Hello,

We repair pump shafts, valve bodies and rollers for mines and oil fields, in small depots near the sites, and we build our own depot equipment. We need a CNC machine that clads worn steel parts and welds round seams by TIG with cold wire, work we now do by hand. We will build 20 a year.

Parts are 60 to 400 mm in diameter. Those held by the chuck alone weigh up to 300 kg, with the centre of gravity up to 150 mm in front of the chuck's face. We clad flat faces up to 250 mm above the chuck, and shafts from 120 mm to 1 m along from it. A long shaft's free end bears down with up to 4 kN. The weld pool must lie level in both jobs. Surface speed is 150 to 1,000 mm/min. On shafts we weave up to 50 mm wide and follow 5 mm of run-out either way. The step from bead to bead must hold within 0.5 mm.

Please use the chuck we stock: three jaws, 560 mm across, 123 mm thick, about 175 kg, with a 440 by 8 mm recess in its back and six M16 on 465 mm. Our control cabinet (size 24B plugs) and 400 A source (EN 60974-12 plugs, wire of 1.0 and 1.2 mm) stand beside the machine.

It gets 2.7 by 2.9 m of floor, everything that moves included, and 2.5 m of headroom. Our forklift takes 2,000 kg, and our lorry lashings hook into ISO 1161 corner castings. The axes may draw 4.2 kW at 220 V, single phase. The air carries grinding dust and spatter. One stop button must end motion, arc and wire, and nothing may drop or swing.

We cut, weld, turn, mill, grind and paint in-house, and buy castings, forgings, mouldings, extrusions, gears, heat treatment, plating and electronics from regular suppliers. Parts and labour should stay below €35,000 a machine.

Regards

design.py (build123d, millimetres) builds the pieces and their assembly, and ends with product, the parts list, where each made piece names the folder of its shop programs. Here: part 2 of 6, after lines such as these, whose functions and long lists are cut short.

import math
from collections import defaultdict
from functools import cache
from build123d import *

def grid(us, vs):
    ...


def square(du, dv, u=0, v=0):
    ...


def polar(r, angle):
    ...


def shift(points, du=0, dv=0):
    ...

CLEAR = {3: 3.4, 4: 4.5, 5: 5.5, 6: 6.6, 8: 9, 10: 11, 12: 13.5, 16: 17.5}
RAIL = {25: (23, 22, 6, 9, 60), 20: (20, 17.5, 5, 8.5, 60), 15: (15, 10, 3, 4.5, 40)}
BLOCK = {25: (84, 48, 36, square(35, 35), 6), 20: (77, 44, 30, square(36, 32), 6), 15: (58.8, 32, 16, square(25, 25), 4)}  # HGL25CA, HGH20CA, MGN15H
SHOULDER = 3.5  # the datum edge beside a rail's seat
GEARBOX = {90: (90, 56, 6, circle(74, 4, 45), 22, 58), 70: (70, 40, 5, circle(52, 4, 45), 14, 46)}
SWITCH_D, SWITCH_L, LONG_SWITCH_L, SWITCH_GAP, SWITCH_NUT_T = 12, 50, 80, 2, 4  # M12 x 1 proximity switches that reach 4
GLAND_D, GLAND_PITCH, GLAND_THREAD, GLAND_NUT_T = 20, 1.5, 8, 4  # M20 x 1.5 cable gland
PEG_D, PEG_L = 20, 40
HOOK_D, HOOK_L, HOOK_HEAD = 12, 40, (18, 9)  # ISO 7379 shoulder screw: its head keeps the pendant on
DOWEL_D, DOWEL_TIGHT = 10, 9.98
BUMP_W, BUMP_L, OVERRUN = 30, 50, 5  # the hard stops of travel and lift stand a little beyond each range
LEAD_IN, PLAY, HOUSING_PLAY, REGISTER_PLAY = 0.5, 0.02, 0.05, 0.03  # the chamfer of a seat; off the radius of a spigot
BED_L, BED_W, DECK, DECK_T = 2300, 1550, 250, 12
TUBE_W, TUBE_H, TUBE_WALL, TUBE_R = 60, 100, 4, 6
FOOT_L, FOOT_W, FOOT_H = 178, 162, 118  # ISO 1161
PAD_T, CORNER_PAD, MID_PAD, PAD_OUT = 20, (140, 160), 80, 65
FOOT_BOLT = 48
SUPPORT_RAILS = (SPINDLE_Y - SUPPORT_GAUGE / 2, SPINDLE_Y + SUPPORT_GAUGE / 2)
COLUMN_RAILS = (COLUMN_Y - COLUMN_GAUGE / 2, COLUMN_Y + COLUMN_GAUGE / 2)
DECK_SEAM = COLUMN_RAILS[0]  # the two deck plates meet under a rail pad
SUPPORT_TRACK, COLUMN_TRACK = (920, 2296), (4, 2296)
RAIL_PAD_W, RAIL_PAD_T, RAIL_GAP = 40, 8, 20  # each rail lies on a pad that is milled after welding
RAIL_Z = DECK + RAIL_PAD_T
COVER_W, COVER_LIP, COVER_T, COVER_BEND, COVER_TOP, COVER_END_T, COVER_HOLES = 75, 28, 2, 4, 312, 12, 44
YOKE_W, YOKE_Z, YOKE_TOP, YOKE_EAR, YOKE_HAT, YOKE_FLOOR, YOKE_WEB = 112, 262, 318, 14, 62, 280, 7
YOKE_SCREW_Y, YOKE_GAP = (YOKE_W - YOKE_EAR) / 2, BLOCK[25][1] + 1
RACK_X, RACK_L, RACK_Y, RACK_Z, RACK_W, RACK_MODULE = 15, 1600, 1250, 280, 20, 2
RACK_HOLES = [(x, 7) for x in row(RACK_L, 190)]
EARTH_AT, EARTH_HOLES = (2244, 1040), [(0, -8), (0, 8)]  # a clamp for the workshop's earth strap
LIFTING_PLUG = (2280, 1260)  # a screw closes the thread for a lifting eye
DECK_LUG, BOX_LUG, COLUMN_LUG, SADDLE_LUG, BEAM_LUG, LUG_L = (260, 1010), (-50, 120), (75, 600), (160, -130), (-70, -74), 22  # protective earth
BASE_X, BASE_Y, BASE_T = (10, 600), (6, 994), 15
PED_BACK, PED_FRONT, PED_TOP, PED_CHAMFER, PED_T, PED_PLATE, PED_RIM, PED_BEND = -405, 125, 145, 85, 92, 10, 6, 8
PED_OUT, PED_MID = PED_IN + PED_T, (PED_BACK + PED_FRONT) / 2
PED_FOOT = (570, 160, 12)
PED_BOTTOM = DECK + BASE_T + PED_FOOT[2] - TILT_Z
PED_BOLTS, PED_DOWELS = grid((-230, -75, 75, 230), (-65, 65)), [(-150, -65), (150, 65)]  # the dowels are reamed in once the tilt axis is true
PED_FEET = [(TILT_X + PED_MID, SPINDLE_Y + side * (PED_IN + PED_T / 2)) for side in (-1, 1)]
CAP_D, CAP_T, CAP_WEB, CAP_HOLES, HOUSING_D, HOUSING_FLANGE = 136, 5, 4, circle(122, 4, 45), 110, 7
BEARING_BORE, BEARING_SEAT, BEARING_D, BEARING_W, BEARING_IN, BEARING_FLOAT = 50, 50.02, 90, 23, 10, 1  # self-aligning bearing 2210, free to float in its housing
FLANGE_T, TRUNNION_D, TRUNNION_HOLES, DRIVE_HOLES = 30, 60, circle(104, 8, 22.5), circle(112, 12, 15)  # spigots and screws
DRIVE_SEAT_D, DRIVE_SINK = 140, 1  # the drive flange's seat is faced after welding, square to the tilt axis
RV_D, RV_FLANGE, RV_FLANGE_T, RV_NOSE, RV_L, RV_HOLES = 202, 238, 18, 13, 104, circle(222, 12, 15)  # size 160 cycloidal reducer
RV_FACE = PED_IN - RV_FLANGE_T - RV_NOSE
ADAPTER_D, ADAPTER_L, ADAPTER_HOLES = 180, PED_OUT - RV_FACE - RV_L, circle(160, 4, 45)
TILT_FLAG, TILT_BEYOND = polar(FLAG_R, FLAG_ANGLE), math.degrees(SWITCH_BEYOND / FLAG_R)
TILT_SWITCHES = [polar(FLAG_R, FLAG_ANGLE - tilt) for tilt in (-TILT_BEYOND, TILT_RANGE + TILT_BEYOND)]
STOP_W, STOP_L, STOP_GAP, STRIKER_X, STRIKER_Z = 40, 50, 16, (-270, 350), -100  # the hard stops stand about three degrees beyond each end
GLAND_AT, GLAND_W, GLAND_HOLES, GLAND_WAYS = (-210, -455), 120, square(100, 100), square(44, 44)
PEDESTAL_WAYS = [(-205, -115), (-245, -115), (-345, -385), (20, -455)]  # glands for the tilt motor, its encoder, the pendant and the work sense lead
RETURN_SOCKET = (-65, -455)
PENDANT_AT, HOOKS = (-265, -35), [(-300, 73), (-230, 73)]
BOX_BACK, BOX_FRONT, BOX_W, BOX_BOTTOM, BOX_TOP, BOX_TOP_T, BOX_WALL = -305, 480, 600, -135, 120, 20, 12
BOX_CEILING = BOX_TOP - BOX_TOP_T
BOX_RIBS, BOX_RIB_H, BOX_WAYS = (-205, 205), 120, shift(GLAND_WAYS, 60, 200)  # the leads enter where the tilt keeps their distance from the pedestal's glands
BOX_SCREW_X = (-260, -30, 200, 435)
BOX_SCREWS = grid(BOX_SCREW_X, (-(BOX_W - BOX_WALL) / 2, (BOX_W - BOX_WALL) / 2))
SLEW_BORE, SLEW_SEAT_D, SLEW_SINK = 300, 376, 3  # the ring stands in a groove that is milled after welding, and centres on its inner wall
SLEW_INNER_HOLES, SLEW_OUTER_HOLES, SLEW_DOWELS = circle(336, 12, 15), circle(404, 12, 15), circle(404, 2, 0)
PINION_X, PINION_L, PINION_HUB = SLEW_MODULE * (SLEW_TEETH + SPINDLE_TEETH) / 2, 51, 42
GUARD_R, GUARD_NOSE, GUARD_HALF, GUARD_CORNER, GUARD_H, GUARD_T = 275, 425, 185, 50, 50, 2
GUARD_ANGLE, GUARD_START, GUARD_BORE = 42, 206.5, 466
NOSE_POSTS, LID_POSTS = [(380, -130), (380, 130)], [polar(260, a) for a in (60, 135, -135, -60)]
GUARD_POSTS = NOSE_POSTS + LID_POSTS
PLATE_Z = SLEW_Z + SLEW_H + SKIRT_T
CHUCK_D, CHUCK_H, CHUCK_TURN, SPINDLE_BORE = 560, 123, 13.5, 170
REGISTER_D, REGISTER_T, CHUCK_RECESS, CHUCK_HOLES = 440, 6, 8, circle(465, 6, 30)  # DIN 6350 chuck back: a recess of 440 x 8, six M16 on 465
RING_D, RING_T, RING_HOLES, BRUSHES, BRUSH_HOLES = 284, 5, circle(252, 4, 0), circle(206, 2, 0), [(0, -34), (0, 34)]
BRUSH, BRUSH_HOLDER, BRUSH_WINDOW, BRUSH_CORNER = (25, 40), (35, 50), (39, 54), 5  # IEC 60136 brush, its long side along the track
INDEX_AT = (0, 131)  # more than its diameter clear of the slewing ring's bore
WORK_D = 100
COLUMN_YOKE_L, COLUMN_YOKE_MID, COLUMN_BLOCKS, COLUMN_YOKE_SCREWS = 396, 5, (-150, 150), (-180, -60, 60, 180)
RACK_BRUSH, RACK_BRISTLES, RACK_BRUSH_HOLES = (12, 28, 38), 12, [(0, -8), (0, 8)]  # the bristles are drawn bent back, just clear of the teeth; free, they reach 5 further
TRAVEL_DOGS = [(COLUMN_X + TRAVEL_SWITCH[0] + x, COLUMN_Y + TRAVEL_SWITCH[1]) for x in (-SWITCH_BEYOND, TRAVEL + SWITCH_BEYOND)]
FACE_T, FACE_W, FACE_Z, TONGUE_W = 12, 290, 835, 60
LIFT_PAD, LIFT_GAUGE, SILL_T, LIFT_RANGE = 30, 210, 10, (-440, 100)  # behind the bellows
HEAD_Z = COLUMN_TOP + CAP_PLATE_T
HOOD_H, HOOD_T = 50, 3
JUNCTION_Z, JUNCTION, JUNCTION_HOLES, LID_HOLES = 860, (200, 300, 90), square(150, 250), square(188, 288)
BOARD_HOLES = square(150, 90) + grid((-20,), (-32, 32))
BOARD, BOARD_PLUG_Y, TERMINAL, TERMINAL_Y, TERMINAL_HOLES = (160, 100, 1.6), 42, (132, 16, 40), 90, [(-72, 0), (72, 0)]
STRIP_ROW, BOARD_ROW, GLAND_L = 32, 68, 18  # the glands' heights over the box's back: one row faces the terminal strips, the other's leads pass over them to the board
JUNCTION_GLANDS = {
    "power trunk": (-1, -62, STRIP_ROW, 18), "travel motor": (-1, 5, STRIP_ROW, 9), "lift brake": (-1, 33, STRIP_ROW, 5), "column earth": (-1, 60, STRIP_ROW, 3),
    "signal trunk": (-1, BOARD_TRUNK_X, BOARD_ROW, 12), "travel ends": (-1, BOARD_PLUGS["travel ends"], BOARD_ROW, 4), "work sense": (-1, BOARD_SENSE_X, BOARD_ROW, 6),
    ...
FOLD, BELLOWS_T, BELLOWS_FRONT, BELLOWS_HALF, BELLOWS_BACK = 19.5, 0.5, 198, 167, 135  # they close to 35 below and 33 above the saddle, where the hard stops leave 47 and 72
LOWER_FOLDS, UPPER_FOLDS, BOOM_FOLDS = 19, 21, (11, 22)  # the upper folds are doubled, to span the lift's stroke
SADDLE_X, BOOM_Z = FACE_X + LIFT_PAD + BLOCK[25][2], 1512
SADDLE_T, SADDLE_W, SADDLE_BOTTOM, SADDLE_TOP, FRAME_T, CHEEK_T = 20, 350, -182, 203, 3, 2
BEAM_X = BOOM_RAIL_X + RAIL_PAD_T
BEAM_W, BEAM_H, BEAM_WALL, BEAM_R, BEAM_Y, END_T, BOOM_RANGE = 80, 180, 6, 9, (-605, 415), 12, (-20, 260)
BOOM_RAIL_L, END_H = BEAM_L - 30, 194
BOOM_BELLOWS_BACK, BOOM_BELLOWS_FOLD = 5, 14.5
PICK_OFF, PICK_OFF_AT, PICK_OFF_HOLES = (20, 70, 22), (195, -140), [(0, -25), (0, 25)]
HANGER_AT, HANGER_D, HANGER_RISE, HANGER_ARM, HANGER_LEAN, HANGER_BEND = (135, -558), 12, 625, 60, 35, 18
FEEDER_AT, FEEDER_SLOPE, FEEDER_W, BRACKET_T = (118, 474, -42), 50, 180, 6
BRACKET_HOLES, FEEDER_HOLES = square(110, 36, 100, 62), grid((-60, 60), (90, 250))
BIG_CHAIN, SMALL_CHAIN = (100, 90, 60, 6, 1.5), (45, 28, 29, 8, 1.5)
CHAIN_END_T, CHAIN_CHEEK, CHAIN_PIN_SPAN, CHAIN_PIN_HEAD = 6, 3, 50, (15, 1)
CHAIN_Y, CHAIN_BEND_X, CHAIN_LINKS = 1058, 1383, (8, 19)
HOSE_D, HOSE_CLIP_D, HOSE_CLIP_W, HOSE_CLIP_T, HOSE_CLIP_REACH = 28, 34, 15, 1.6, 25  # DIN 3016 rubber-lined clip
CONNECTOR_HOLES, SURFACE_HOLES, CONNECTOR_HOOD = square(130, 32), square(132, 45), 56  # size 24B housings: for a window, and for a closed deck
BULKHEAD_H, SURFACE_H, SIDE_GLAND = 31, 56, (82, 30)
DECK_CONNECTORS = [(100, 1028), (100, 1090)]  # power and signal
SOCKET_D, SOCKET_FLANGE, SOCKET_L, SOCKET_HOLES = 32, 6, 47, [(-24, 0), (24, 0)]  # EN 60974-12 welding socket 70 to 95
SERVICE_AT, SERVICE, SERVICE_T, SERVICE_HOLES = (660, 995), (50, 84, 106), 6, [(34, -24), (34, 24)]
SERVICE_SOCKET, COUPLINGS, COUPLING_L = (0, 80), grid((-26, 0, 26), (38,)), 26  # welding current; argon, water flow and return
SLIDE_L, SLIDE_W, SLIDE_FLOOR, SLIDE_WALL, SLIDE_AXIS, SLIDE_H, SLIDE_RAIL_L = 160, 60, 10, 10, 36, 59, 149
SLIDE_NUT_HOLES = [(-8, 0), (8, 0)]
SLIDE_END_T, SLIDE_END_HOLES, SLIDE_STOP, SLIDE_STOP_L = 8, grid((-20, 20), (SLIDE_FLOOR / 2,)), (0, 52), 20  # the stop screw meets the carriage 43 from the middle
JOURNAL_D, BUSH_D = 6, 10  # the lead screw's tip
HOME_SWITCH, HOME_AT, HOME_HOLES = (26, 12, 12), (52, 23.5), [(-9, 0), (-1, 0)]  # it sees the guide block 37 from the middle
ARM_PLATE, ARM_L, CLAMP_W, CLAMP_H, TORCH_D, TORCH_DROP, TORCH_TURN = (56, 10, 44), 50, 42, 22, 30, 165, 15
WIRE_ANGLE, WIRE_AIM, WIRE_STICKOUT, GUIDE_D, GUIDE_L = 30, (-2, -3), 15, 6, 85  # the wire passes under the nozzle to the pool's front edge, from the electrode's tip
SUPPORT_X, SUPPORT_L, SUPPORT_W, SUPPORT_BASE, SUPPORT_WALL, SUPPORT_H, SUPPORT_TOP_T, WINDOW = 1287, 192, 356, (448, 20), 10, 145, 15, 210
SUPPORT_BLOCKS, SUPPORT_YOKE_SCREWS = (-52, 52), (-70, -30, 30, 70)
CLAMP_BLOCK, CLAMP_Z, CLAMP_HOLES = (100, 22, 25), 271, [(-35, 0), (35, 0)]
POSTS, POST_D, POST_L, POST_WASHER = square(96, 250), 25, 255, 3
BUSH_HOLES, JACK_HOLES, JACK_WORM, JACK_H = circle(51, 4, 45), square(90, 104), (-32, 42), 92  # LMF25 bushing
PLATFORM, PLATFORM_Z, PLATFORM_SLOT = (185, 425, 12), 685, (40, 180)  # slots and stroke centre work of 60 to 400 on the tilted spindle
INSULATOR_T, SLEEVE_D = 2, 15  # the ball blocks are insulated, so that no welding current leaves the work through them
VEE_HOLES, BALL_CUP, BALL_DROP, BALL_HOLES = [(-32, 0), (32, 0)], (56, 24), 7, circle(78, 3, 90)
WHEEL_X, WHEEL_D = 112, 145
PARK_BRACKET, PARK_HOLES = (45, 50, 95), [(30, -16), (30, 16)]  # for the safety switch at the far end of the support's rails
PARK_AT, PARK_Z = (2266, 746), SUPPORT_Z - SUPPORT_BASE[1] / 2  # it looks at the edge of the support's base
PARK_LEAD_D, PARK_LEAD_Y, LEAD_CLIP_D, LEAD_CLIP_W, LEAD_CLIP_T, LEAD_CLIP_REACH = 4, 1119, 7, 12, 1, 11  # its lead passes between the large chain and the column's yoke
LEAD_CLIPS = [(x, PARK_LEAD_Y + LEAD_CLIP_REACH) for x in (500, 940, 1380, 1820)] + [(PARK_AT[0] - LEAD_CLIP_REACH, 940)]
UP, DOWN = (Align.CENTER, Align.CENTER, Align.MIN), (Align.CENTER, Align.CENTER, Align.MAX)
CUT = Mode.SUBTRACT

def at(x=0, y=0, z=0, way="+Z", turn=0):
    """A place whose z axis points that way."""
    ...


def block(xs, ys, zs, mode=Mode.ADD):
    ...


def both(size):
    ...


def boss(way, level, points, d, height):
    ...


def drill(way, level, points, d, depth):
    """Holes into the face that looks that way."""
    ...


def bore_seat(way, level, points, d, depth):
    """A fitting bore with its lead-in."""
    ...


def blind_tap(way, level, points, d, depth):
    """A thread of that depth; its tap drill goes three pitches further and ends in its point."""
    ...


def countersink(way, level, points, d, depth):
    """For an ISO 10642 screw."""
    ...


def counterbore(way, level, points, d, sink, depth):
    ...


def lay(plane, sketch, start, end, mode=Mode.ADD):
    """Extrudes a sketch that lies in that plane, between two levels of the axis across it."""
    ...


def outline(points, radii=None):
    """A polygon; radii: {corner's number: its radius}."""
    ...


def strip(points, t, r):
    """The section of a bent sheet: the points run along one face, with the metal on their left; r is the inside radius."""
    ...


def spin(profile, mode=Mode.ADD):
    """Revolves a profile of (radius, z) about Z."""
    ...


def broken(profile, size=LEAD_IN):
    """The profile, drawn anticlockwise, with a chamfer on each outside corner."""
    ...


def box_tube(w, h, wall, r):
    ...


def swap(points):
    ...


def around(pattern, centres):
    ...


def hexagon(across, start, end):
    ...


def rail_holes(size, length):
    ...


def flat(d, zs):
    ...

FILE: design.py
def make_lead_screw():
    with BuildPart() as p:
        spin([(0, -35), (4, -35), (4, -29.95), (10.8, -29.95), (10.8, -8.05), (4, -8.05), (4, SLIDE_L - 1), (JOURNAL_D / 2, SLIDE_L - 1), (JOURNAL_D / 2, SLIDE_L + SLIDE_END_T), (0, SLIDE_L + SLIDE_END_T)])
    return p.part


def make_home_switch():
    """It lies on z = 0 and looks toward -Y."""
    with BuildPart() as p:
        plate(*HOME_SWITCH, 1)
        drill("+Z", HOME_SWITCH[2], HOME_HOLES, CLEAR[3], HOME_SWITCH[2])
    return p.part


def make_lead_nut():
    with BuildPart() as p:
        spin([(4.03, -11), (5.1, -11), (5.1, 0), (11, 0), (11, 3.5), (4.03, 3.5)])
        drill("+Z", 3.5, SLIDE_NUT_HOLES, CLEAR[3], 3.5)
    return p.part


# ---- Bought covers and chains
def bellows(length, folds, half, depth, fold, cuff):
    """A U of pleated cloth along +Z: its crests on x = 0 and at both sides, open toward -X, with a cuff at the far end."""
    lead, t = 6, BELLOWS_T
    levels = [(0, 0), *[(lead + (length - lead - cuff) * k / (2 * folds - 1), fold * (k % 2)) for k in range(2 * folds)], (length, fold)]
    wires = []
    for z, sink in levels:
        x, y = -sink, half - sink
        corners = [(-depth, -y), (x, -y), (x, y), (-depth, y), (-depth, y - t), (x - t, y - t), (x - t, t - y), (-depth, t - y)]
        wires.append(Wire.make_polygon([(u, v, z) for u, v in corners]))
    with BuildPart() as p:
        add(Solid.make_loft(wires, ruled=True))
    return p.part


def make_lower_bellows():
    return bellows(BOOM_Z + SADDLE_BOTTOM - FRAME_T - FACE_Z, LOWER_FOLDS, BELLOWS_HALF, BELLOWS_FRONT - BELLOWS_BACK, FOLD, SILL_T)


def make_upper_bellows():
    return bellows(HEAD_Z + HOOD_H + HOOD_T - BOOM_Z - SADDLE_TOP - FRAME_T, UPPER_FOLDS, BELLOWS_HALF, BELLOWS_FRONT - BELLOWS_BACK, FOLD, HOOD_T + 3)


def boom_bellows(end, folds):
    return bellows(abs(end) + END_T - SADDLE_W / 2 - CHEEK_T, folds, END_H / 2 + BOOM_BELLOWS_FOLD + BELLOWS_T, BEAM_X - 2 - BOOM_BELLOWS_BACK, BOOM_BELLOWS_FOLD, END_T)


def bend_radius(size):
    return size[2] / (2 * math.sin(math.pi / size[3] / 2))


def chain_joints(size, links):
    """The pivots of a drag chain in XZ, bent about the origin: the lower run, the bend toward +X, the upper run."""
    pitch, turns, r = size[2], size[3], bend_radius(size)
    lower = [((-k * pitch, -r), 0) for k in range(links[0], 0, -1)]
    bend = [(polar(r, 180 * k / turns - 90), 180 * k / turns) for k in range(turns + 1)]
    return lower + bend + [((-k * pitch, r), 180) for k in range(1, links[1] + 1)]


def chain_edge(size, links, out):
    return [(x + polar(out, a - 90)[0], z + polar(out, a - 90)[1]) for (x, z), a in chain_joints(size, links)]


def drag_chain(size, links):
    w, h, _, _, wall = size
    outer, inner = chain_edge(size, links, h / 2), chain_edge(size, links, -h / 2)
    with BuildSketch() as lids:
        for edge, under in ((outer, chain_edge(size, links, h / 2 - wall)), (inner, chain_edge(size, links, wall - h / 2))):
            for a, b, c, d in zip(edge, edge[1:], under[1:], under):
                gap = (Vector(b) - Vector(a)).normalized() * (1 if size is BIG_CHAIN else 4)
                add(Face(Wire.make_polygon([Vector(a) + gap, Vector(b) - gap, Vector(c) - gap, Vector(d) + gap][:: 1 if edge is outer else -1])))
    side = outline(outer + inner[::-1])
    with BuildPart() as p:
        lay(Plane.XZ, side, -w / 2, wall - w / 2)
        lay(Plane.XZ, side, w / 2 - wall, w / 2)
        lay(Plane.XZ, lids.sketch, wall - w / 2, w / 2 - wall)
        if size is BIG_CHAIN:
            pins = [q for out in both(CHAIN_PIN_SPAN) for q in chain_edge(size, links, out)[2:-2]]
            boss("-Y", -w / 2, pins, *CHAIN_PIN_HEAD)
            boss("+Y", w / 2, pins, *CHAIN_PIN_HEAD)
    return p.part


def chain_end_holes(size):
    return [(-size[2] / 2, y) for y in both(size[0] / 2)]


@cache
def chain_end(size, hole):
    """An end bracket: its seat on z = 0, the chain's end at x = 0 and the chain toward +X."""
    w, h, pitch, wall = *size[:3], CHAIN_CHEEK
    with BuildPart() as p:
        block((-0.8 * pitch, 1.2 * pitch), both(w + 2 * wall), (0, CHAIN_END_T))
        for side in (-1, 1):
            block((-0.3 * pitch, 1.2 * pitch), (side * w / 2, side * (w / 2 + wall)), (CHAIN_END_T, CHAIN_END_T + h))
        drill("+Z", CHAIN_END_T, chain_end_holes(size), hole, CHAIN_END_T)
    return p.part


# ---- Other bought units
def make_foot():
    with BuildPart() as p:
        Box(FOOT_L, FOOT_W, FOOT_H, align=UP)
        fillet(p.edges(), 8)
        block(both(FOOT_L - 40), both(FOOT_W - 40), (18, FOOT_H - 28), CUT)
        with BuildSketch(Plane.YZ):
            with Locations((0, 56)):
                SlotOverall(70, 51, rotation=90)
        extrude(amount=FOOT_L, both=True, mode=CUT)
        with BuildSketch(Plane.XZ):
            with Locations((0, 56)):
                SlotOverall(70, 51, rotation=90)
        extrude(amount=FOOT_W, both=True, mode=CUT)
        drill("+Z", FOOT_H, [(0, -FOOT_BOLT)], 12, 28)
    return p.part


JAW_W, JAW_SLOT = 36, 30


def make_chuck():
    with BuildPart() as p:
        spin(broken([(REGISTER_D / 2, 0), (CHUCK_D / 2, 0), (CHUCK_D / 2, CHUCK_H), (45, CHUCK_H), (45, CHUCK_RECESS), (REGISTER_D / 2, CHUCK_RECESS)], 1.5))
        spin([(110, 52), (215, 52), (215, CHUCK_H - JAW_SLOT - 3), (110, CHUCK_H - JAW_SLOT - 3)], CUT)
        counterbore("+Z", CHUCK_H, CHUCK_HOLES, 16, 20, CHUCK_H)
        with BuildSketch() as slot:
            with Locations((0, CHUCK_H - JAW_SLOT / 2)):
                Rectangle(JAW_W + 0.1, JAW_SLOT)
            with Locations(*[(y, CHUCK_H - 14) for y in both(JAW_W)]):
                Rectangle(12, 9.9, mode=CUT)
        for angle in (0, 120, 240):
            extrude(Rot(0, 0, angle) * (Plane.YZ * slot.sketch), CHUCK_D / 2, mode=CUT)
            with Locations(Rot(0, 0, angle + 60) * at(CHUCK_D / 2, 0, 38, "+X")):
                Cylinder(23, 60, align=DOWN, mode=CUT)
        with Locations(Rot(0, 0, -104) * at(CHUCK_D / 2, 0, 88, "+X")):
            Cylinder(6, 8, align=DOWN, mode=CUT)
    return p.part


def make_chuck_pinion():
    with BuildPart() as p:
        Cylinder(23, 56, align=DOWN)
        block(both(19), both(19), (-24, 0), CUT)
    return p.part


def make_jaw():
    """Its gripping edge on x = 0, the chuck's face on z = 0."""
    with BuildPart() as p:
        lay(Plane.XZ, outline([(0, -JAW_SLOT), (195, -JAW_SLOT), (195, 7), (122, 7), (122, 26), (82, 26), (82, 48), (46, 48), (46, 70), (0, 70)]), *both(JAW_W))
        for y in both(JAW_W):
            block((0, 195), (y - 6.05, y + 6.05), (-19, -9), CUT)
            lay(Plane.XY, outline([(-1, 0.25 * y), (10, 1.05 * y), (-1, 1.05 * y)][:: 1 if y > 0 else -1]), -JAW_SLOT, 70, CUT)
    return p.part


def make_workpiece():
    with BuildPart() as p:
        spin(broken([(36, 0), (WORK_D / 2, 0), (WORK_D / 2, 76), (73, 76), (73, 86), (62, 86), (62, 126), (36, 126)], 1))
    return p.part


BRUSH_TOP = PLATE_Z - RING_T - BOX_TOP


def make_brush_holder():
    """The box top's upper face is z = 0; its flange lies under the top, so that it is changed from below."""
    with BuildPart() as p:
        with BuildSketch(Plane.XY.offset(-55)):
            RectangleRounded(*BRUSH_HOLDER, BRUSH_CORNER)
        extrude(amount=105)
        with BuildSketch(Plane.XY.offset(-BOX_TOP_T)):
            SlotCenterToCenter(math.dist(*BRUSH_HOLES), 20, rotation=90)
        extrude(amount=-8)
        boss("-Z", -55, [(0, 0)], 12, 18)
        block(both(BRUSH[0] + 0.1), both(BRUSH[1] + 0.1), (20, 50), CUT)
        drill("+Z", -BOX_TOP_T, BRUSH_HOLES, CLEAR[6], 8)
    return p.part


def make_brush():
    with BuildPart() as p:
        block(both(BRUSH[0]), both(BRUSH[1]), (20, BRUSH_TOP))
    return p.part


@cache
def make_cable_gland():
    """Its thread points to -Z."""
    with BuildPart() as p:
        hexagon(24, 0, 4)
        hexagon(24, 7, 17)
        spin([(0, -GLAND_THREAD), (GLAND_D / 2, -GLAND_THREAD), (GLAND_D / 2, 17), (11.5, 17), (11.5, 21), (8, 25), (0, 25)])
        drill("+Z", 25, [(0, 0)], 12.5, 25 + GLAND_THREAD)
    return p.part


def make_gland_nut():
    with BuildPart() as p:
        hexagon(24, -GLAND_NUT_T, 0)
        drill("+Z", 0, [(0, 0)], GLAND_D, GLAND_NUT_T)
    return p.part


def make_earth_lug():
    """Its barrel points along +X."""
    with BuildPart() as p:
        boss("+Z", 0, [(0, 0)], 12, 1)
        block((0, LUG_L), both(6), (0, 1))
        boss("+X", 10, [(0, 3)], 5.5, LUG_L - 10)
        drill("+Z", 1, [(0, 0)], 6.4, 1)
    return p.part


def make_hose_clip():
    """Its screw is on the Z axis; the hose passes along Y, on the +X side."""
    centre = [(HOSE_CLIP_REACH, HOSE_CLIP_D / 2)]
    with BuildPart() as p:
        boss("+Z", 0, [(0, 0)], HOSE_CLIP_W, HOSE_CLIP_T)
        block((0, HOSE_CLIP_REACH), both(HOSE_CLIP_W), (0, HOSE_CLIP_T))
        boss("+Y", -HOSE_CLIP_W / 2, centre, HOSE_CLIP_D, HOSE_CLIP_W)
        drill("+Y", HOSE_CLIP_W / 2, centre, HOSE_D, HOSE_CLIP_W)
        drill("+Z", HOSE_CLIP_T, [(0, 0)], 6.4, HOSE_CLIP_T)
    return p.part


def make_lead_clip():
    """Its screw is on the Z axis; the lead passes along Y, on the +X side."""
    centre = [(LEAD_CLIP_REACH, LEAD_CLIP_D / 2)]
    with BuildPart() as p:
        boss("+Z", 0, [(0, 0)], LEAD_CLIP_W, LEAD_CLIP_T)
        block((0, LEAD_CLIP_REACH), both(LEAD_CLIP_W), (0, LEAD_CLIP_T))
        boss("+Y", -LEAD_CLIP_W / 2, centre, LEAD_CLIP_D, LEAD_CLIP_W)
        drill("+Y", LEAD_CLIP_W / 2, centre, PARK_LEAD_D, LEAD_CLIP_W)
        drill("+Z", LEAD_CLIP_T, [(0, 0)], CLEAR[5], LEAD_CLIP_T)
    return p.part


def make_rack_brush():
    """It hangs from z = 0, with its bristles toward -Y."""
    w, deep, high = RACK_BRUSH
    with BuildPart() as p:
        block(both(w), both(deep), (-high, 0))
        block(both(w - 2), (-deep / 2 - RACK_BRISTLES, -deep / 2), (-high, RACK_W - high))
        drill("-Z", -high, RACK_BRUSH_HOLES, CLEAR[4], high)
    return p.part


def connector(high, holes, width):
    """A multipole housing on z = 0, with the hood and gland of the cabinet's cable on top."""
    top = high + CONNECTOR_HOOD
    block(both(144), both(width), (0, 5))
    block(both(116), both(44), (5, high))
    lay(Plane.XZ, outline([(-57, high), (57, high), (50, top), (-50, top)], {2: 6, 3: 6}), *both(42))
    boss("+Z", top, [(0, 0)], 36, 24)
    drill("+Z", top + 24, [(0, 0)], 24, 24)
    drill("+Z", 5, holes, CLEAR[5], 5)


def make_connector():
    """It is wired from behind, through a window."""
    with BuildPart() as p:
        connector(BULKHEAD_H, CONNECTOR_HOLES, 46)
    return p.part


def make_deck_connector():
    """Its floor is closed: the machine's cables leave by the gland at its end."""
    reach, high = SIDE_GLAND
    with BuildPart() as p:
        connector(SURFACE_H, SURFACE_HOLES, 57)
        boss("+X", 58, [(0, high)], 34, reach - 58)
        drill("+X", reach, [(0, high)], 26, reach - 58)
    return p.part


def make_weld_socket():
    """Its insulating flange on z = 0, the cable's stud below."""
    with BuildPart() as p:
        with BuildSketch():
            SlotOverall(62, 36)
        extrude(amount=SOCKET_FLANGE)
        spin([(0, -SOCKET_L), (6, -SOCKET_L), (6, -25), (SOCKET_D / 2 - 1, -25), (SOCKET_D / 2 - 1, 0), (17, 0), (17, 26), (6.5, 26), (6.5, 2), (0, 2)])
        drill("+Z", SOCKET_FLANGE, SOCKET_HOLES, CLEAR[5], SOCKET_FLANGE)
    return p.part


def make_coupling():
    """Its thread and its hose tail point to -Z."""
    with BuildPart() as p:
        hexagon(17, 0, 8)
        spin([(2.5, -COUPLING_L), (4, -COUPLING_L), (4, -SERVICE_T), (SWITCH_D / 2, -SERVICE_T), (SWITCH_D / 2, 8), (8, 8), (8, 30), (2.5, 30)])
        drill("+Z", 30, [(0, 0)], 5, 30)
    return p.part


def make_pick_off():
    with BuildPart() as p:
        plate(*PICK_OFF, 2)
        drill("-Z", 0, PICK_OFF_HOLES, 4, 8)
    return p.part


def make_junction_box():
    w, h, deep = JUNCTION
    with BuildPart() as p:
        lay(Plane.XY, outline([(-w / 2, -h / 2), (w / 2, -h / 2), (w / 2, h / 2), (-w / 2, h / 2)], dict.fromkeys(range(4), 6)), 0, deep)
        block(both(w - 6), both(h - 6), (3, deep), CUT)
        boss("+Z", 3, LID_HOLES, 10, deep - 3)
        boss("+Z", 3, BOARD_HOLES, 7, 10)
        boss("+Z", 3, TERMINAL_SCREWS, 9, 10)
        drill("+Z", deep, LID_HOLES, 4, 12)
        drill("+Z", 13, TERMINAL_SCREWS, 4, 9)
        drill("+Z", 13, BOARD_HOLES, 3, 9)
        drill("+Z", 3, JUNCTION_HOLES, CLEAR[5], 3)
        for up, x, high, d in JUNCTION_GLANDS.values():
            way = "-Y" if up > 0 else "+Y"
            boss(way, -up * h / 2, [(x, high)], d + 12, GLAND_L)
            drill(way, -up * (h / 2 + GLAND_L), [(x, high)], d + 0.5, GLAND_L + 3)
    return p.part


TERMINAL_SCREWS = around(TERMINAL_HOLES, grid((0,), (-TERMINAL_Y, TERMINAL_Y)))


def make_terminal_strip():
    length, width, high = TERMINAL
    with BuildPart() as p:
        block(both(length + 22), both(width), (0, 4))
        block(both(length), both(width), (4, high))
        drill("+Z", high, [(x, 0) for x in range(-57, 58, 6)], 4, 5)
        drill("+Z", 4, TERMINAL_HOLES, CLEAR[4], 4)
    return p.part


def make_junction_lid():
    w, h, _ = JUNCTION
    with BuildPart() as p:
        lay(Plane.XY, outline([(-w / 2, -h / 2), (w / 2, -h / 2), (w / 2, h / 2), (-w / 2, h / 2)], dict.fromkeys(range(4), 6)), 0, 3)
        drill("+Z", 3, LID_HOLES, CLEAR[4], 3)
    return p.part


PENDANT = (262, 56, 186)
PENDANT_KEYS = grid((-70, -20, 30), (-40, 0, 40))


def make_pendant():
    """Its back on y = 0; it hangs by its handle."""
    w, t, h = PENDANT
    hang = HOOKS[0][1] - PENDANT_AT[1] + HOOK_D / 2
    with BuildPart() as p:
        lay(Plane.XZ, outline([(-w / 2, -h / 2), (w / 2, -h / 2), (w / 2, h / 2), (-w / 2, h / 2)], dict.fromkeys(range(4), 22)), -t, 0)
        fillet(p.edges().filter_by(Axis.Y, reverse=True), 6)
        lay(Plane.XZ, outline([(-92, h / 2 - 5), (-70, h / 2 - 5), (-58, hang), (58, hang), (70, h / 2 - 5), (92, h / 2 - 5), (68, hang + 18), (-68, hang + 18)], {6: 25, 7: 25}), -38, -8)
        block((-128, -88), (-t + 6, -6), (h / 2 - 20, h / 2 + 28))
        block(both(w - 36), (-t, 2 - t), both(h - 40), CUT)
        boss("-Z", -h / 2, [(w / 2 - 36, -t / 2)], 16, 26)
    return p.part


def make_pendant_panel():
    w, t, h = PENDANT
    with BuildPart() as p:
        block(both(w - 36), (-t, 2 - t), both(h - 40))
        boss("-Y", -t, PENDANT_KEYS, 20, 5)
    return p.part


def make_stop_button():
    with BuildPart() as p:
        spin([(0, 0), (11, 0), (11, 8), (16, 8), (16, 13), (11, 16), (0, 16)])
    return p.part


# The wire feeder lies along Y on its foot, z = 0, and feeds toward -Y.
FEEDER_DOOR = [(0, 4), (108, 4), (112, 150), (100, 274), (-74, 260), (-107, 206), (-119, 136), (-106, 64)]
SPOOL_AT, SPOOL_D, DOOR_HOLES = (205, 150), 240, [(-66, 236), (88, 36)]


def make_feeder():
    with BuildPart() as p:
        lay(Plane.YZ, outline([(0, 0), (288, 0), (306, 140), (112, 150), (100, 274), (-74, 260), (-107, 206), (-119, 136), (-106, 64)]), *both(FEEDER_W - 4))
        lay(Plane.YZ, outline([(-74, 260), (-107, 206), (-119, 136), (-106, 64), (-124, 74), (-146, 136), (-140, 216), (-104, 272), (-72, 274)], {6: 40, 7: 20}), *both(FEEDER_W))
        boss("+X", -FEEDER_W / 2 + 25, [SPOOL_AT], SPOOL_D, FEEDER_W - 40)
        boss("-Y", -140, [(-30, 170), (30, 170)], 24, 26)
        drill("-Z", 0, FEEDER_HOLES, 6, 12)
        drill("+X", FEEDER_W / 2 - 2, DOOR_HOLES, 4, 10)
    return p.part


def make_feeder_door():
    with BuildPart() as p:
        lay(Plane.YZ, outline(FEEDER_DOOR), 0, 2)
        drill("+X", 2, DOOR_HOLES, CLEAR[4], 2)
    return p.part


def make_hose_hanger():
    """Screws onto the rod at z = 0 and hangs below: a socket, a close-wound spring, a ring."""
    coils = [q for k in range(9) for q in ((8, -70 + 6 * k), (10, -68 + 6 * k), (10, -66 + 6 * k))]
    with BuildPart() as p:
        spin([(0, -90), (2, -90), (2, -74), *coils, (9, -16), (9, 12), (HANGER_D / 2, 12), (HANGER_D / 2, -2), (0, -2)])
        with Locations(at(0, 0, -115, "+Y")):
            Torus(26, 2.5)
    return p.part


NOZZLE_TOP, SENSE_Z, HANDLE_Z, HANDLE_L = 68, 86, 208, 115


def make_torch():
    """The electrode's tip is z = 0; the handle points along +X."""
    with BuildPart() as p:
        spin([(0, 0), (1.6, 4), (1.6, 30), (7, 30), (7, NOZZLE_TOP), (TORCH_D / 2, NOZZLE_TOP), (TORCH_D / 2, 190), (17, 192), (17, 222), (6, 224), (6, 229), (16, 229), (16, 238), (0, 238)])
        boss("+X", -32, [(0, HANDLE_Z)], 26, HANDLE_L + 32)
        drill("-X", -TORCH_D / 2, [(0, SENSE_Z)], 4.2, 8)  # the electrode's socket for the sense lead
    return p.part


def make_nozzle():
    with BuildPart() as p:
        spin([(8, 6), (11, 6), (12, 24), (TORCH_D / 2, 30), (TORCH_D / 2, NOZZLE_TOP), (7, NOZZLE_TOP), (7, 50), (11, 50), (11, 32), (8, 24)])
    return p.part


def make_wire_guide():
    """A straight tube, its nose on z = 0."""
    with BuildPart() as p:
        spin([(0.8, 0), (1.5, 0), (GUIDE_D / 2, 10), (GUIDE_D / 2, GUIDE_L), (0.8, GUIDE_L)])
    return p.part


def make_knob():
    with BuildPart() as p:
        spin(broken([(0, -20), (2.5, -20), (2.5, 0), (5, 0), (5, 5), (10, 5), (10, 13), (0, 13)]))
    return p.part


def make_sleeve():
    """Its flange stands on z = 0, its tube passes the platform below."""
    with BuildPart() as p:
        spin([(6.1, 1 - PLATFORM[2]), (SLEEVE_D / 2, 1 - PLATFORM[2]), (SLEEVE_D / 2, 0), (20, 0), (20, INSULATOR_T), (6.1, INSULATOR_T)])
    return p.part


def make_bushing():
    with BuildPart() as p:
        spin([(POST_D / 2 + 0.02, 0), (31, 0), (31, 8), (20, 8), (20, 51), (19, 52), (POST_D / 2 + 0.02, 52)])
        drill("+Z", 8, BUSH_HOLES, CLEAR[5], 8)
    return p.part


def make_jack():
    with BuildPart() as p:
        lay(Plane.XY, outline([(-56, -63), (56, -63), (56, 63), (-56, 63)], dict.fromkeys(range(4), 10)), 0, 12)
        spin([(0, 12), (46, 12), (46, 68), (49, 68), (49, 76), (26, 80), (26, JACK_H), (0, JACK_H)])
        boss("+X", -34, [JACK_WORM], 46, 68)
        boss("+X", -52, [JACK_WORM], 26, 104)
        drill("+Z", JACK_H, [(0, 0)], 24.1, JACK_H)
        drill("+X", 52, [JACK_WORM], 14.06, 100)
        drill("+X", 22, [JACK_WORM], 40.4, 44)
        drill("+Z", 12, JACK_HOLES, CLEAR[8], 12)
    return p.part


def make_worm():
    with BuildPart() as p:
        spin([(0, -47), (7, -47), (7, -21.95), (19.8, -21.95), (19.8, 21.95), (7, 21.95), (7, WHEEL_X + 22), (0, WHEEL_X + 22)])
        flat(14, (WHEEL_X, WHEEL_X + 22))
    return p.part


def make_jack_spindle():
    with BuildPart() as p:
        Cylinder(12, POST_L - 8, align=DOWN)
        drill("+Z", 0, [(0, 0)], 10, 24)
    return p.part


def make_handwheel():
    rim = WHEEL_D / 2 - 7
    with BuildPart() as p:
        boss("+Z", 0, [(0, 0)], 30, 26)
        with Locations((0, 0, 21)):
            Torus(rim, 7)
        for angle in (10, 130, 250):
            with Locations(Rot(0, 0, angle) * Pos(rim / 2, 0, 21)):
                Box(rim, 11, 7)
        with Locations((*polar(rim - 14, 250), 24)):
            Cone(4.5, 8, 45, align=UP)
        drill("+Z", 26, [(0, 0)], 14.02, 26)
        drill("+X", 15, [(0, 7)], 6, 15)
    return p.part


BALL_D, BALL_Z, BALL_FLANGE = 38, -1, 5


def make_ball_cup():
    d, deep = BALL_CUP
    with BuildPart() as p:
        spin([(0, 1 - deep), (d / 2 - 0.1, 1 - deep), (d / 2 - 0.1, 0), (49, 0), (49, BALL_FLANGE - 1), (48, BALL_FLANGE), (30, BALL_FLANGE), (24, 10), (0, 10)])
        with Locations((0, 0, BALL_Z)):
            Sphere(BALL_D / 2 + 0.05, mode=CUT)
        countersink("+Z", BALL_FLANGE, BALL_HOLES, 5, BALL_FLANGE)
    return p.part


def make_ball():
    with BuildPart() as p:
        Sphere(BALL_D / 2)
    return p.part


# ---- The bed
def plate(length, width, t, radius=0):
    """A rectangle on z = 0, about the origin."""
    with BuildSketch() as s:
        RectangleRounded(length, width, radius) if radius else Rectangle(length, width)
    lay(Plane.XY, s.sketch, 0, t)


def frame_tube(length, mitred):
    """Along X; the outside of the frame is toward -Y."""
    with BuildPart() as p:
        lay(Plane.YZ, box_tube(TUBE_W, TUBE_H, TUBE_WALL, TUBE_R), *both(length))
        if mitred:
            lay(Plane.XY, outline([(-length / 2, -TUBE_W / 2), (length / 2, -TUBE_W / 2), (length / 2 - TUBE_W, TUBE_W / 2), (TUBE_W - length / 2, TUBE_W / 2)]), *both(TUBE_H), Mode.INTERSECT)
        drill("-Z", -TUBE_H / 2, [(length / 8, 0)], 6.6, TUBE_WALL)  # vent
    return p.part


def make_side_tube():
    return frame_tube(BED_L, True)


def make_end_tube():
    return frame_tube(BED_W, True)


def make_cross_rib():
    return frame_tube(BED_W - 2 * TUBE_W, False)


def cover_ends(track, rails):
    return grid((track[0] + COVER_END_T / 2, track[1] - COVER_END_T / 2), rails)


def rail_length(track):
    return track[1] - track[0] - 2 * RAIL_GAP


COVER_END_PLACES = cover_ends(SUPPORT_TRACK, SUPPORT_RAILS) + cover_ends(COLUMN_TRACK, COLUMN_RAILS)
COVER_END_HOLES = [(0, y) for y in both(COVER_HOLES)]
COVER_SCREWS = around(COVER_END_HOLES, COVER_END_PLACES)
CHAIN_START = CHAIN_BEND_X - CHAIN_LINKS[0] * BIG_CHAIN[2]
CHAIN_SCREWS = shift(chain_end_holes(BIG_CHAIN), CHAIN_START, CHAIN_Y)
DECK_THREADS = {5: shift(EARTH_HOLES, *EARTH_AT) + around(SURFACE_HOLES, DECK_CONNECTORS) + LEAD_CLIPS, 6: COVER_SCREWS + CHAIN_SCREWS + shift(SERVICE_HOLES, *SERVICE_AT) + shift(swap(PARK_HOLES), *PARK_AT) + [DECK_LUG], 10: TRAVEL_DOGS, 16: [LIFTING_PLUG]}


def deck(y0, y1):
    """Its origin is its corner at the pedestal end, toward the front."""
    def mine(points):
        return shift([q for q in points if y0 < q[1] < y1], 0, -y0)

    with BuildPart() as p:
        block((0, BED_L), (0, y1 - y0), (0, DECK_T))
        for d, points in DECK_THREADS.items():
            if mine(points):
                drill("+Z", DECK_T, mine(points), d, DECK_T)
    return p.part


def make_front_deck():
    return deck(0, DECK_SEAM)


def make_rear_deck():
    return deck(DECK_SEAM, BED_W)


def make_corner_pad():
    with BuildPart() as p:
        plate(*CORNER_PAD, PAD_T)
        drill("+Z", PAD_T, [(0, -FOOT_BOLT)], CLEAR[12], PAD_T)
    return p.part


def make_middle_pad():
    with BuildPart() as p:
        plate(MID_PAD, MID_PAD, PAD_T)
    return p.part


def rail_seat(size, length, width, t):
    """A pad's seat, with the shoulder toward +Y that its rail is pushed against."""
    plate(length, width, t)
    block(both(length), (RAIL[size][0] / 2, width / 2), (t, t + SHOULDER))


def rail_pad(size, length, width):
    with BuildPart() as p:
        rail_seat(size, length, width, RAIL_PAD_T)
        drill("+Z", RAIL_PAD_T, rail_holes(size, length), RAIL[size][2], RAIL_PAD_T)
    return p.part


def make_support_rail_pad():
    return rail_pad(25, rail_length(SUPPORT_TRACK), RAIL_PAD_W)


def make_column_rail_pad():
    return rail_pad(25, rail_length(COLUMN_TRACK), RAIL_PAD_W)


@cache
def make_travel_stop():
    with BuildPart() as p:
        plate(BUMP_W, BUMP_W, BUMP_L)
    return p.part


RACK_PAD_Y = RACK_Y + 5


def make_rack_pad():
    with BuildPart() as p:
        plate(RACK_L, RACK_W, RACK_Z - DECK)
        blind_tap("+Z", RACK_Z - DECK, shift(RACK_HOLES, 0, RACK_Y - RACK_PAD_Y), 6, 14)
    return p.part


BASE_MID = (sum(BASE_X) / 2, sum(BASE_Y) / 2)
BASE_BOLTS, BASE_DOWELS = (shift(around(holes, PED_FEET), -BASE_MID[0], -BASE_MID[1]) for holes in (PED_BOLTS, PED_DOWELS))


def make_positioner_base():
    with BuildPart() as p:
        plate(BASE_X[1] - BASE_X[0], BASE_Y[1] - BASE_Y[0], BASE_T)
        drill("+Z", BASE_T, BASE_BOLTS, 12, BASE_T)
        drill("+Z", BASE_T, BASE_DOWELS, DOWEL_TIGHT, BASE_T)
    return p.part


def make_cover_end():
    half, high = COVER_W / 2 - COVER_T - 0.3, COVER_TOP - COVER_T - DECK
    with BuildPart() as p:
        lay(Plane.YZ, outline([(-half, 0), (half, 0), (half, high), (-half, high)], {2: COVER_BEND, 3: COVER_BEND}), *both(COVER_END_T))
        drill("+Z", high, COVER_END_HOLES, CLEAR[6], high)
    return p.part


def rail_cover(track):
    """Its top is z = 0."""
    length, half = track[1] - track[0], COVER_W / 2
    with BuildPart() as p:
        lay(Plane.YZ, strip([(half, -COVER_LIP), (half, 0), (-half, 0), (-half, -COVER_LIP)], COVER_T, COVER_BEND), *both(length))
        drill("+Z", 0, square(length - COVER_END_T, COVER_HOLES), CLEAR[6], COVER_T)
    return p.part


def make_support_rail_cover():
    return rail_cover(SUPPORT_TRACK)


def make_column_rail_cover():
    return rail_cover(COLUMN_TRACK)


YOKE_SEAT = RAIL_Z + BLOCK[25][2]


def yoke(length, blocks, screws, clamped):
    """It sits on the guide blocks at z = 0, dips under the cover's lips and rises outside them."""
    bottom, floor, top, inside = YOKE_Z - YOKE_SEAT, YOKE_FLOOR - YOKE_SEAT, YOKE_TOP - YOKE_SEAT, YOKE_GAP / 2
    half = [(inside, 0), (inside, bottom), (YOKE_W / 2, bottom), (YOKE_W / 2, top), (YOKE_W / 2 - YOKE_EAR, top), (YOKE_W / 2 - YOKE_EAR, floor), (YOKE_HAT / 2, floor), (YOKE_HAT / 2, YOKE_WEB)]
    with BuildPart() as p:
        lay(Plane.YZ, outline(half + [(-y, z) for y, z in half[::-1]]), *both(length))
        drill("+Z", YOKE_WEB, around(BLOCK[25][3], grid(blocks, (0,))), CLEAR[6], YOKE_WEB)
        blind_tap("+Z", top, grid(screws, (-YOKE_SCREW_Y, YOKE_SCREW_Y)), 6, 15)
        if clamped:
            drill("-Y", -YOKE_W / 2, [(0, CLAMP_Z - YOKE_SEAT)], CLEAR[8], YOKE_W / 2 - inside)
            blind_tap("-Y", -YOKE_W / 2, shift(CLAMP_HOLES, 0, CLAMP_Z - YOKE_SEAT), 6, 14)
    return p.part


def make_support_yoke():
    return yoke(SUPPORT_L, SUPPORT_BLOCKS, SUPPORT_YOKE_SCREWS, True)

def make_column_yoke():
    return yoke(COLUMN_YOKE_L, COLUMN_BLOCKS, COLUMN_YOKE_SCREWS, False)


EARTH_BLOCK = (30, 20, 15)


def make_earth_block():
    with BuildPart() as p:
        plate(EARTH_BLOCK[1], EARTH_BLOCK[0], EARTH_BLOCK[2])
        drill("+Z", EARTH_BLOCK[2], EARTH_HOLES, CLEAR[5], EARTH_BLOCK[2])
    return p.part


def make_service_bracket():
    """Its upright face is x = 0, and its foot points along +X."""
    foot, w, high = SERVICE
    with BuildPart() as p:
        lay(Plane.XZ, strip([(0, high), (0, 0), (foot, 0)], SERVICE_T, SERVICE_T), *both(w))
        drill("+Z", SERVICE_T, SERVICE_HOLES, CLEAR[6], SERVICE_T)
        drill("-X", 0, [SERVICE_SOCKET], SOCKET_D, SERVICE_T)
        drill("-X", 0, shift(SOCKET_HOLES, *SERVICE_SOCKET), 5, SERVICE_T)
        drill("-X", 0, COUPLINGS, SWITCH_D, SERVICE_T)
    return p.part


def make_park_bracket():
    """Its upright face is x = 0, and its foot points along +X."""
    foot, w, high = PARK_BRACKET
    with BuildPart() as p:
        lay(Plane.XZ, strip([(0, high), (0, 0), (foot, 0)], SERVICE_T, SERVICE_T), *both(w))
        drill("+Z", SERVICE_T, PARK_HOLES, CLEAR[6], SERVICE_T)
        drill("-X", 0, [(0, PARK_Z - DECK)], SWITCH_D, SERVICE_T)
    return p.part


# ---- The pedestals
def make_pedestal_foot():
    with BuildPart() as p:
        plate(*PED_FOOT, 4)
        drill("+Z", PED_FOOT[2], PED_BOLTS, CLEAR[12], PED_FOOT[2])
        drill("+Z", PED_FOOT[2], PED_DOWELS, DOWEL_D, PED_FOOT[2])
    return p.part


def pedestal_plate(bore, cut=drill):
    """About the tilt axis, from y = 0."""
    shoulder = PED_TOP - PED_CHAMFER
    corners = [(PED_BACK, PED_BOTTOM), (PED_FRONT, PED_BOTTOM), (PED_FRONT, shoulder), (PED_FRONT - PED_CHAMFER, PED_TOP), (PED_BACK + PED_CHAMFER, PED_TOP), (PED_BACK, shoulder)]
    lay(Plane.XZ, outline(corners, dict.fromkeys((2, 3, 4, 5), PED_BEND + PED_RIM)), 0, PED_PLATE)
    cut("-Y", 0, [(0, 0)], bore, PED_PLATE)


def make_near_outer_plate():
    with BuildPart() as p:
        pedestal_plate(HOUSING_D, bore_seat)
        drill("-Y", 0, CAP_HOLES, 6, PED_PLATE)
        drill("-Y", 0, HOOKS, 10, PED_PLATE)
    return p.part


def make_near_inner_plate():
    with BuildPart() as p:
        pedestal_plate(HOUSING_D + 1)
    return p.part


def cable_window(w, h):
    with BuildSketch() as s:
        with Locations(GLAND_AT):
            RectangleRounded(w, h, 8)
    lay(Plane.XZ, s.sketch, 0, PED_PLATE, CUT)


def make_far_inner_plate():
    with BuildPart() as p:
        pedestal_plate(RV_D, bore_seat)
        drill("-Y", 0, RV_HOLES, 10, PED_PLATE)
        drill("-Y", 0, TILT_SWITCHES, SWITCH_D, PED_PLATE)
        cable_window(76, 76)
        drill("-Y", 0, shift(GLAND_HOLES, *GLAND_AT), 5, PED_PLATE)
    return p.part


def make_far_outer_plate():
    with BuildPart() as p:
        pedestal_plate(ADAPTER_D + 4)
        cable_window(104, 34)
        drill("-Y", 0, shift(CONNECTOR_HOLES, *GLAND_AT) + shift(SOCKET_HOLES, *RETURN_SOCKET), 5, PED_PLATE)
        drill("-Y", 0, [RETURN_SOCKET], SOCKET_D, PED_PLATE)
        drill("-Y", 0, PEDESTAL_WAYS, GLAND_D, PED_PLATE)
    return p.part


def make_pedestal_rim():
    """Half of the edge, from the foot to the middle of the top."""
    x = PED_FRONT - PED_MID
    with BuildPart() as p:
        lay(Plane.XZ, strip([(x, PED_BOTTOM), (x, PED_TOP - PED_CHAMFER), (x - PED_CHAMFER, PED_TOP), (0, PED_TOP)], PED_RIM, PED_BEND), *both(PED_T - 2 * PED_PLATE))
    return p.part


GLAND_T = 3


def make_gland_plate():
    with BuildPart() as p:
        plate(GLAND_W, GLAND_W, GLAND_T, 5)
        drill("+Z", GLAND_T, GLAND_HOLES, CLEAR[5], GLAND_T)
        drill("+Z", GLAND_T, GLAND_WAYS, GLAND_D + 0.5, GLAND_T)
    return p.part


HOUSING_PROFILE = broken([(BEARING_D / 2, -HOUSING_FLANGE), (CAP_D / 2, -HOUSING_FLANGE), (CAP_D / 2, 0), (HOUSING_D / 2 - HOUSING_PLAY, 0), (HOUSING_D / 2 - HOUSING_PLAY, PED_T), (39, PED_T), (39, BEARING_IN + BEARING_W + BEARING_FLOAT), (BEARING_D / 2, BEARING_IN + BEARING_W + BEARING_FLOAT)])
CAP_SPIGOT = HOUSING_FLANGE + BEARING_IN - BEARING_FLOAT
CAP_PROFILE = broken([(0, -CAP_T), (CAP_D / 2, -CAP_T), (CAP_D / 2, 0), (BEARING_D / 2 - 0.1, 0), (BEARING_D / 2 - 0.1, CAP_SPIGOT), (39, CAP_SPIGOT), (39, CAP_WEB), (0, CAP_WEB)])
SEAT_AT = PED_OUT - BEARING_IN - BEARING_W - BOX_W / 2
TRUNNION_PROFILE = broken([(0, -10), (TRUNNION_D / 2 - PLAY, -10), (TRUNNION_D / 2 - PLAY, 0), (CAP_D / 2, 0), (CAP_D / 2, FLANGE_T), (TRUNNION_D / 2, FLANGE_T), (TRUNNION_D / 2, SEAT_AT), (BEARING_SEAT / 2, SEAT_AT), (BEARING_SEAT / 2, SEAT_AT + BEARING_W + 1), (0, SEAT_AT + BEARING_W + 1)], 1)
DRIVE_T = RV_FACE - BOX_W / 2 + DRIVE_SINK
DRIVE_PROFILE = broken([(12.5, -10), (TRUNNION_D / 2 - PLAY, -10), (TRUNNION_D / 2 - PLAY, 0), (CAP_D / 2, 0), (CAP_D / 2, DRIVE_T), (TRUNNION_D / 2 - PLAY, DRIVE_T), (TRUNNION_D / 2 - PLAY, DRIVE_T + 7), (12.5, DRIVE_T + 7)], 1)
ADAPTER_WALL = 12
ADAPTER_PROFILE = broken([(55, -1.5), (69.1 - PLAY, -1.5), (69.1 - PLAY, 0), (ADAPTER_D / 2, 0), (ADAPTER_D / 2, ADAPTER_L), (GEARBOX[90][1] / 2 + PLAY, ADAPTER_L), (GEARBOX[90][1] / 2 + PLAY, ADAPTER_L - ADAPTER_WALL), (55, ADAPTER_L - ADAPTER_WALL)])
PEG_PROFILE = broken([(CLEAR[10] / 2, 0), (PEG_D / 2, 0), (PEG_D / 2, PEG_L), (CLEAR[10] / 2, PEG_L)])


def make_bearing_housing():
    with BuildPart() as p:
        spin(HOUSING_PROFILE)
        drill("-Z", -HOUSING_FLANGE, CAP_HOLES, CLEAR[6], HOUSING_FLANGE)
    return p.part


def make_bearing_cap():
    with BuildPart() as p:
        spin(CAP_PROFILE)
        countersink("-Z", -CAP_T, CAP_HOLES, 6, CAP_T)
    return p.part


def make_trunnion():
    with BuildPart() as p:
        spin(TRUNNION_PROFILE)
        drill("-Z", 0, TRUNNION_HOLES, 12, FLANGE_T)
    return p.part


def make_drive_flange():
    with BuildPart() as p:
        spin(DRIVE_PROFILE)
        drill("-Z", 0, DRIVE_HOLES, CLEAR[12], DRIVE_T)
    return p.part


def make_motor_adapter():
    with BuildPart() as p:
        spin(ADAPTER_PROFILE)
        drill("+Z", ADAPTER_L, ADAPTER_HOLES, CLEAR[8], ADAPTER_L)
        drill("+Z", ADAPTER_L, GEARBOX[90][3], CLEAR[6], ADAPTER_WALL)
    return p.part


@cache
def make_peg():
    with BuildPart() as p:
        spin(PEG_PROFILE)
    return p.part


@cache
def make_tilt_stop():
    with BuildPart() as p:
        plate(STOP_W, STOP_W, STOP_L)
    return p.part


# ---- The tilting box and the table
INSIDE_W, SPIGOT_R = BOX_W - 2 * BOX_WALL, SLEW_BORE / 2 - HOUSING_PLAY


def make_box_top():
    """About the spindle."""
    with BuildPart() as p:
        block((BOX_BACK, BOX_FRONT), both(BOX_W), (0, BOX_TOP_T))
        drill("+Z", BOX_TOP_T, [(0, 0)], 100, BOX_TOP_T)
        spin([(SPIGOT_R, BOX_TOP_T - SLEW_SINK), (SLEW_SEAT_D / 2, BOX_TOP_T - SLEW_SINK), (SLEW_SEAT_D / 2, BOX_TOP_T), (SPIGOT_R - LEAD_IN, BOX_TOP_T), (SPIGOT_R, BOX_TOP_T - LEAD_IN)], CUT)
        drill("+Z", BOX_TOP_T, SLEW_INNER_HOLES, 10, BOX_TOP_T)
        bore_seat("-Z", 0, [(PINION_X, 0)], GEARBOX[90][1] + 2 * PLAY, BOX_TOP_T)
        drill("+Z", BOX_TOP_T, shift(GEARBOX[90][3], PINION_X), CLEAR[6], BOX_TOP_T)
        with BuildSketch():
            with Locations(*BRUSHES):
                RectangleRounded(*BRUSH_WINDOW, BRUSH_CORNER)
        extrude(amount=BOX_TOP_T, mode=CUT)
        drill("+Z", BOX_TOP_T, GUARD_POSTS + around(BRUSH_HOLES, BRUSHES) + [BOX_LUG], 6, BOX_TOP_T)
        drill("+Z", BOX_TOP_T, [INDEX_AT], SWITCH_D, BOX_TOP_T)
    return p.part


def box_side(outside, level, holes):
    """About the tilt axis, from y = 0."""
    block((BOX_BACK, BOX_FRONT), (0, BOX_WALL), (BOX_BOTTOM, BOX_CEILING))
    bore_seat(outside, level, [(0, 0)], TRUNNION_D, BOX_WALL)
    drill("-Y", 0, holes, CLEAR[12], BOX_WALL)
    blind_tap("-Z", BOX_BOTTOM, grid(BOX_SCREW_X, (BOX_WALL / 2,)), 5, 12)


def make_near_box_side():
    with BuildPart() as p:
        box_side("-Y", 0, TRUNNION_HOLES)
    return p.part


def make_far_box_side():
    with BuildPart() as p:
        box_side("+Y", BOX_WALL - DRIVE_SINK, DRIVE_HOLES)
        drill("+Y", BOX_WALL, [(0, 0)], DRIVE_SEAT_D, DRIVE_SINK)
        drill("-Y", 0, [TILT_FLAG], 10, BOX_WALL)
    return p.part


def make_box_end():
    with BuildPart() as p:
        block(both(BOX_WALL), both(INSIDE_W), (0, BOX_CEILING - BOX_BOTTOM))
    return p.part


def make_box_rib():
    with BuildPart() as p:
        block(both(BOX_WALL), both(INSIDE_W), (-BOX_RIB_H, 0))
    return p.part


BOTTOM_T = 2


def make_box_bottom():
    with BuildPart() as p:
        block((BOX_BACK, BOX_FRONT), both(BOX_W), (0, BOTTOM_T))
        drill("+Z", BOTTOM_T, BOX_SCREWS, CLEAR[5], BOTTOM_T)
        drill("+Z", BOTTOM_T, BOX_WAYS, GLAND_D + 0.5, BOTTOM_T)
    return p.part


GUARD_MOUTH = [(0, 0), polar(2 * GUARD_R, -GUARD_ANGLE), polar(2 * GUARD_R, GUARD_ANGLE)]


def make_guard_lid():
    with BuildPart() as p:
        with BuildSketch():
            Circle(GUARD_R)
            Circle(GUARD_BORE / 2, mode=CUT)
            Polygon(*GUARD_MOUTH, align=None, mode=CUT)
        extrude(amount=GUARD_T)
        drill("+Z", GUARD_T, LID_POSTS, CLEAR[6], GUARD_T)
    return p.part
